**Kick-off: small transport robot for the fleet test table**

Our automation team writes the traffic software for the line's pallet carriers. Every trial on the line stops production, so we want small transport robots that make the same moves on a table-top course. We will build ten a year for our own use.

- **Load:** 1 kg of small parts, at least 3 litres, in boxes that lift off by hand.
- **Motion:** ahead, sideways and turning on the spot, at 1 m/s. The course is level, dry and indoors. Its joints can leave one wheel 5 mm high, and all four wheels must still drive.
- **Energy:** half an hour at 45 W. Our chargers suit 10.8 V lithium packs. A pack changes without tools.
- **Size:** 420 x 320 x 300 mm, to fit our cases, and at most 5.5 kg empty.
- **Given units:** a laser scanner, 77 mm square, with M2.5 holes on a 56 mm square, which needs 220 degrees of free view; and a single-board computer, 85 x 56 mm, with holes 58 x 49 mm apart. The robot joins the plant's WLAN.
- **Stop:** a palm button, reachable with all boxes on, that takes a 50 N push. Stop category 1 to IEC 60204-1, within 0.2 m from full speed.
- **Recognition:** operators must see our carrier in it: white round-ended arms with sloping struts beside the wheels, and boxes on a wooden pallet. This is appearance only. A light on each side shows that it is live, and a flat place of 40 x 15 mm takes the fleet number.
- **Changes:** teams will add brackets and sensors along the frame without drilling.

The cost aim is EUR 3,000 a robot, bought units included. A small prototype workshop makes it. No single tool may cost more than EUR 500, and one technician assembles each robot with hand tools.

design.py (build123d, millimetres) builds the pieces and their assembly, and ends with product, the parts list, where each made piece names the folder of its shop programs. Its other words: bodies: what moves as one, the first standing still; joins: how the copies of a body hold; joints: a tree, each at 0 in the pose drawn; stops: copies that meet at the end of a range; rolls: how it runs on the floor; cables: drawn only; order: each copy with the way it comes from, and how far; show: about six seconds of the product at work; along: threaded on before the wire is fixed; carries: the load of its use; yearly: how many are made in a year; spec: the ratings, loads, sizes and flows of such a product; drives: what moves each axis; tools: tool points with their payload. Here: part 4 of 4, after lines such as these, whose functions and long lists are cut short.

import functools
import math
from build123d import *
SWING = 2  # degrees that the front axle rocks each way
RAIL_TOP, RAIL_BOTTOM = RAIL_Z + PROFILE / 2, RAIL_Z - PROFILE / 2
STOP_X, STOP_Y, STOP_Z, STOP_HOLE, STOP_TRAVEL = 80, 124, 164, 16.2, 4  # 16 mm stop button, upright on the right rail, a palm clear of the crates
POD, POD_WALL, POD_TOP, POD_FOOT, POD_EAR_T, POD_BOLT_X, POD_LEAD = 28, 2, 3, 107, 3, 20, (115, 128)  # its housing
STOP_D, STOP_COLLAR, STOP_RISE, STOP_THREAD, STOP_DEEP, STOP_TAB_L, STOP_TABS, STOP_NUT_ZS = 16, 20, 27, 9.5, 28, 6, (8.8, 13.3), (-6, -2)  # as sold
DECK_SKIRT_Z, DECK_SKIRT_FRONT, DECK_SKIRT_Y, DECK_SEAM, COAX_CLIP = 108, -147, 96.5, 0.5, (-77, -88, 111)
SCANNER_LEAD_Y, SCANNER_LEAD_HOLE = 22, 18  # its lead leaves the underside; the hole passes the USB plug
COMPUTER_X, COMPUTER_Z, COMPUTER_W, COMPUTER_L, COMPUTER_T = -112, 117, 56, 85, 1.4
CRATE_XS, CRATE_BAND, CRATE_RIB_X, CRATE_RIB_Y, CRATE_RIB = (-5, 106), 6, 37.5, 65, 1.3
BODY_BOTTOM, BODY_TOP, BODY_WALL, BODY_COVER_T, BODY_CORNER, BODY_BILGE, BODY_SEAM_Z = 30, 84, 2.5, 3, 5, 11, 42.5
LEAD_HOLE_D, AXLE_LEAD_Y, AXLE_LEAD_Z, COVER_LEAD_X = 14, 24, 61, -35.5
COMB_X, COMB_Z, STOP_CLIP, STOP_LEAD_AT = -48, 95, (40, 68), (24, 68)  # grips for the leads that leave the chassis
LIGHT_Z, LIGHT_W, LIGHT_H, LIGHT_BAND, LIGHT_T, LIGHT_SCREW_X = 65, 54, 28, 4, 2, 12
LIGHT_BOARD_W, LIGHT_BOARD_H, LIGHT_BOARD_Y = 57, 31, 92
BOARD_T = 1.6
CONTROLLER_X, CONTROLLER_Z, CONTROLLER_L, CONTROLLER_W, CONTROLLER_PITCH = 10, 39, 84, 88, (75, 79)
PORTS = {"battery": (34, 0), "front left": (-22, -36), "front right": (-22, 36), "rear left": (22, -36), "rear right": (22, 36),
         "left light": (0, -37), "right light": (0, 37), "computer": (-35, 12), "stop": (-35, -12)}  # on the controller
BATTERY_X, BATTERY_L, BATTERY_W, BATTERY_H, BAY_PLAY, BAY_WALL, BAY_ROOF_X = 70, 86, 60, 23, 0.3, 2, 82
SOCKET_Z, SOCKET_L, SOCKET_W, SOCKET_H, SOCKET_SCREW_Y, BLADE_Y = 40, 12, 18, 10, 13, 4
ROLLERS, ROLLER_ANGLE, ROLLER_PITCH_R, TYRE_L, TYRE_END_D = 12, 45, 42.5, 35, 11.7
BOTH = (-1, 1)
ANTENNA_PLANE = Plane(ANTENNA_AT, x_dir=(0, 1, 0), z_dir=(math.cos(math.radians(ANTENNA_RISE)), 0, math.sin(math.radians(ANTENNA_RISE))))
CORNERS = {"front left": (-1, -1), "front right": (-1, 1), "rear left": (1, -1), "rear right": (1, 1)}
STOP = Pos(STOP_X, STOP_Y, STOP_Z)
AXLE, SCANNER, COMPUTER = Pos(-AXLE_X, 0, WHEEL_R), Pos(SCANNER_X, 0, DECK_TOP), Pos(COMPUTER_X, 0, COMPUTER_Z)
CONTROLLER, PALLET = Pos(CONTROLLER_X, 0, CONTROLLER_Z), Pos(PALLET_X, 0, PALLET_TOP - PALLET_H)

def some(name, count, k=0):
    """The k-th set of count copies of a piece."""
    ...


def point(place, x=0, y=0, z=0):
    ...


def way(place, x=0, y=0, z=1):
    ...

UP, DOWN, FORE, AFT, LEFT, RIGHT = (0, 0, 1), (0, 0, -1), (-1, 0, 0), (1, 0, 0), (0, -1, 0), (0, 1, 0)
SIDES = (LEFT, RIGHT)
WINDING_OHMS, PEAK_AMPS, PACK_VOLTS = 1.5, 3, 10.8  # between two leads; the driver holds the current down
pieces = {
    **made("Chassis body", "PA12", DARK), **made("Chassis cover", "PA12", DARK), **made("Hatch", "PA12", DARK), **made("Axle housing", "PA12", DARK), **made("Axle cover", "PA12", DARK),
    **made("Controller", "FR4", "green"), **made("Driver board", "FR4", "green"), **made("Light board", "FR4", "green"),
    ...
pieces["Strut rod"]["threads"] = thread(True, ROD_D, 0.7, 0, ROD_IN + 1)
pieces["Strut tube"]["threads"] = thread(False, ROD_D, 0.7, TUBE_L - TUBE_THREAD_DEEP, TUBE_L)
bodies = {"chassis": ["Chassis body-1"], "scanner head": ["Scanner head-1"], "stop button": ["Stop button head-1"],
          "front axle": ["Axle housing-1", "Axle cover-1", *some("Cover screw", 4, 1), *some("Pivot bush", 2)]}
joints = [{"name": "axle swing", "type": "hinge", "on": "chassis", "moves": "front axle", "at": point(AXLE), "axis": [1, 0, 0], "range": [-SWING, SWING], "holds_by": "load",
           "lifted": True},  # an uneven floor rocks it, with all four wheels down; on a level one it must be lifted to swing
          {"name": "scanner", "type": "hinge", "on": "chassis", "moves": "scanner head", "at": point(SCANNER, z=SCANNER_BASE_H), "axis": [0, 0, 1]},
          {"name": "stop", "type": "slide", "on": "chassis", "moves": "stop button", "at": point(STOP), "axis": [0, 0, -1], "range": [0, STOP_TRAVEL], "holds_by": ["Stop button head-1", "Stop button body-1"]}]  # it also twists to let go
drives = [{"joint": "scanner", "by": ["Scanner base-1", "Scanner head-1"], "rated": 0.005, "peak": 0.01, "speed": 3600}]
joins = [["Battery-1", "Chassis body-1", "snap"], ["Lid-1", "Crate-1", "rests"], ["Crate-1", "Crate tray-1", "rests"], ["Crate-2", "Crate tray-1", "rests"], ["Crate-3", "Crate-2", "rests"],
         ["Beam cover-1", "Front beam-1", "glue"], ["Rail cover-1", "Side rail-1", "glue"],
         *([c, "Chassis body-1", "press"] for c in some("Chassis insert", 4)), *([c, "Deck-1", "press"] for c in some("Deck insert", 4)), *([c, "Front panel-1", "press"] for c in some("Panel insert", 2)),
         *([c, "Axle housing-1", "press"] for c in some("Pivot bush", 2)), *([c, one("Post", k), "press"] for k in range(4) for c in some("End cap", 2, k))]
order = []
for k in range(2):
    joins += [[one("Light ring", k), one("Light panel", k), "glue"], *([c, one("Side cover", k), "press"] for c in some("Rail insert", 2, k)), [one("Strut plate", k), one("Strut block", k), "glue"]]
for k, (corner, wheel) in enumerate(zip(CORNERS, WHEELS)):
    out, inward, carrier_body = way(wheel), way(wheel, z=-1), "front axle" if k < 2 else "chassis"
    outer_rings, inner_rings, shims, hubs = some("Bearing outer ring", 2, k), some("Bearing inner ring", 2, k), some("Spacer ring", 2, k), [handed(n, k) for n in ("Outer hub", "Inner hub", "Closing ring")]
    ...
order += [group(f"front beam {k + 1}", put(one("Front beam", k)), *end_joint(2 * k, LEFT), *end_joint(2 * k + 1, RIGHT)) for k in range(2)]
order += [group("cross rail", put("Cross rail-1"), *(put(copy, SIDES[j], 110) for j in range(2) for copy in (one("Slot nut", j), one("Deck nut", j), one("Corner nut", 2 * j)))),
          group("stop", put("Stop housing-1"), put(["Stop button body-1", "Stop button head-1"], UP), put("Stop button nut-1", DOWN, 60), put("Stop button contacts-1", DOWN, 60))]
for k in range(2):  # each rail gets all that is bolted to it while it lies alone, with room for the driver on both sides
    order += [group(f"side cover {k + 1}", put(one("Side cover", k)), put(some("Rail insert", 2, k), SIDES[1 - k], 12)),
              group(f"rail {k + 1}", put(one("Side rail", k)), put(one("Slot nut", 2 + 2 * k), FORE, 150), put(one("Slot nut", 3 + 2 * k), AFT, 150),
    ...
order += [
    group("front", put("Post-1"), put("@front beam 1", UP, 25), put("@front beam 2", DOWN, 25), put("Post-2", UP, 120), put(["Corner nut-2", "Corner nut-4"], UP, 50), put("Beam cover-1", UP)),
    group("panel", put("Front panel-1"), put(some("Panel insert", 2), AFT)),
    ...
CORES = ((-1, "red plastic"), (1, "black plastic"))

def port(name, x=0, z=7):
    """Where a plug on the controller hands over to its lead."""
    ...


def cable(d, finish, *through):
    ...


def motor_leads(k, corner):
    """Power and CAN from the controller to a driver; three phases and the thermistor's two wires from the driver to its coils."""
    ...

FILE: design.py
# Supply rails
#   battery, 9 to 12.6 V, 15 A: blade socket, 1.5 mm2 pair, XT30 plug and 15 A fuse on the controller
#   motor rail, 10.8 V, 12 A peak: from the fuse through two MOSFETs in series, the second with a soft start; a 3 A self-resetting fuse guards each port's lead
#   5 V, 3 A: step-down converter on the controller, for computer (1.2 A), scanner (0.5 A) and side lights (0.3 A)
#   3.3 V: a regulator from the 5 V on the controller, and a step-down converter from the motor rail on each driver (55 mA)
# Stop, category 1
#   each of the button's two NC contacts holds one MOSFET on, and the controller reads both. It brakes the wheels under power (0.14 m from 1 m/s, the speed at
#   which the robot is run); half a second later the rail drops by itself, and stays off until the button is released and a start is commanded
# without power a relay on each driver shorts the winding, which brakes the wheel, there is no holding brake
# Loads and their leads
#   four wheel motors, 3 A peak each, held there by the driver's current loop and cut off by its comparators and the winding's thermistor:
#   five wires from the driver board behind each; one four-core lead (motor rail, ground, CAN) to its port, JST XH with 4 pins
#   four encoders: an angle sensor on each driver board, under the shaft's magnet, no lead; there is no fan
#   two side lights: two wires each to a switched port, JST XH with 2 pins; stop button: a four-core lead, Micro-Fit with 4 pins
#   computer: a six-core lead (5 V and ground twice, serial line), JST PH with 6 pins; scanner: USB lead to the computer; antenna: coaxial lead to the computer
# A phase plug gets its housing once, when the stator is bonded and its wires have passed the cable bush; it has no other hole to pass. The plugs are not drawn
cables = [
    *(lead for k, corner in enumerate(CORNERS) for lead in motor_leads(k, corner)),
    *(cable(2.2, finish, ["chassis", point(CONTROLLER, PORTS["battery"][0], s * 2.5, BOARD_T + 12), UP], ["chassis", [CONTROLLER_X + 42, s * BLADE_Y, 61], AFT], ["chassis", [BATTERY_X - SOCKET_L / 2 - 2, s * BLADE_Y, SOCKET_Z + SOCKET_H], DOWN])
      for s, finish in CORES),
    *(cable(1.2, finish, port(name, x=1.25 * n), ["chassis", [n, s * 70, LIGHT_Z], SIDES[s > 0]], ["chassis", [n, s * (LIGHT_BOARD_Y - 5), LIGHT_Z], SIDES[s > 0]])
      for s, name in ((-1, "left light"), (1, "right light")) for n, finish in CORES),
    cable(3.5, "black rubber", port("computer"), ["chassis", [COVER_LEAD_X, 0, BODY_TOP], UP], ["chassis", [COMB_X, 0, COMB_Z], FORE], ["chassis", [-122, -20, COMB_Z], FORE],
          ["chassis", point(COMPUTER, -24.5, -20, -COMPUTER_T - 8.5), UP]),
    cable(3.5, "yellow plastic", port("stop", z=17), ["chassis", [-12, 20, 70], (1, 1, 0)], ["chassis", [STOP_LEAD_AT[0] - 8, STOP_LEAD_AT[1] - 10, 70], (1, 1, 0)], ["chassis", [*STOP_LEAD_AT, BODY_TOP], UP],
          ["chassis", [*STOP_CLIP, COMB_Z], AFT], ["chassis", [55, 80, COMB_Z], RIGHT], ["chassis", [55, 92, 110], UP], ["chassis", [54, 104, POD_LEAD[1] + 1], RIGHT],
          ["chassis", [STOP_X - POD / 2, *POD_LEAD], AFT], ["chassis", point(STOP, -STOP_TABS[0] / 2, -STOP_TABS[1] / 2, -STOP_DEEP - STOP_TAB_L), (1, 0, 0.3)]),
    cable(3, "black rubber", ["chassis", point(SCANNER, y=SCANNER_LEAD_Y), DOWN], ["chassis", point(SCANNER, 0, SCANNER_LEAD_Y + 10, -9), RIGHT], ["chassis", point(SCANNER, 2, 48, -11), (0, 1, -0.4)],
          ["chassis", point(COMPUTER, -3, 55, -4), DOWN], ["chassis", point(COMPUTER, -1, COMPUTER_L / 2 + 2, -12), LEFT]),
    cable(1.4, "grey plastic", ["chassis", point(ANTENNA_PLANE.location, z=-11), way(ANTENNA_PLANE.location, z=-1)], ["chassis", [-50, -89, 111], FORE], ["chassis", list(COAX_CLIP), FORE],
          ["chassis", [-105, -60, 111], RIGHT], ["chassis", point(COMPUTER, 7, -36, -COMPUTER_T), UP]),
]

product = {
    "name": "Miniature mecanum transport robot", "yearly": 10,
    "pieces": pieces, "bodies": bodies, "joins": joins, "joints": joints, "drives": drives, "cables": cables, "order": order,
    "stops": [{"joint": "axle swing", "at": s * SWING, "between": ["Axle housing-1", "Chassis body-1"]} for s in BOTH] + [{"joint": "stop", "at": STOP_TRAVEL, "between": ["Stop button head-1", "Stop button body-1"]}],
    "rolls": {"along": [-1, 0, 0], "wheels": [[corner, *some("Roller tyre", ROLLERS, k)] for k, corner in enumerate(CORNERS)]},  # it also runs sideways and turns on the spot
    "tools": [{"on": "Crate tray-1", "at": [sum(CRATE_XS) / 2, 0, RAIL_BOTTOM], "payload_kg": 1}],
    "carries": [{"on": ["Crate-1", "Crate-2"], "newtons": 10}],
    "show": [{"light": True, "seconds": 0.5}, {"move": {"scanner": 720}, "seconds": 0.7}, {"move": {"roll": 320, "scanner": 2160}, "seconds": 2.2},
             {"move": {"scanner": 2520}, "seconds": 0.4}, {"move": {"roll": 0, "scanner": 3960}, "seconds": 2.2}],
    "spec": {"grams": 4700, "size": [374, 290, 271], "volts": PACK_VOLTS, "watts": 45, "run_hours": 0.5},
}
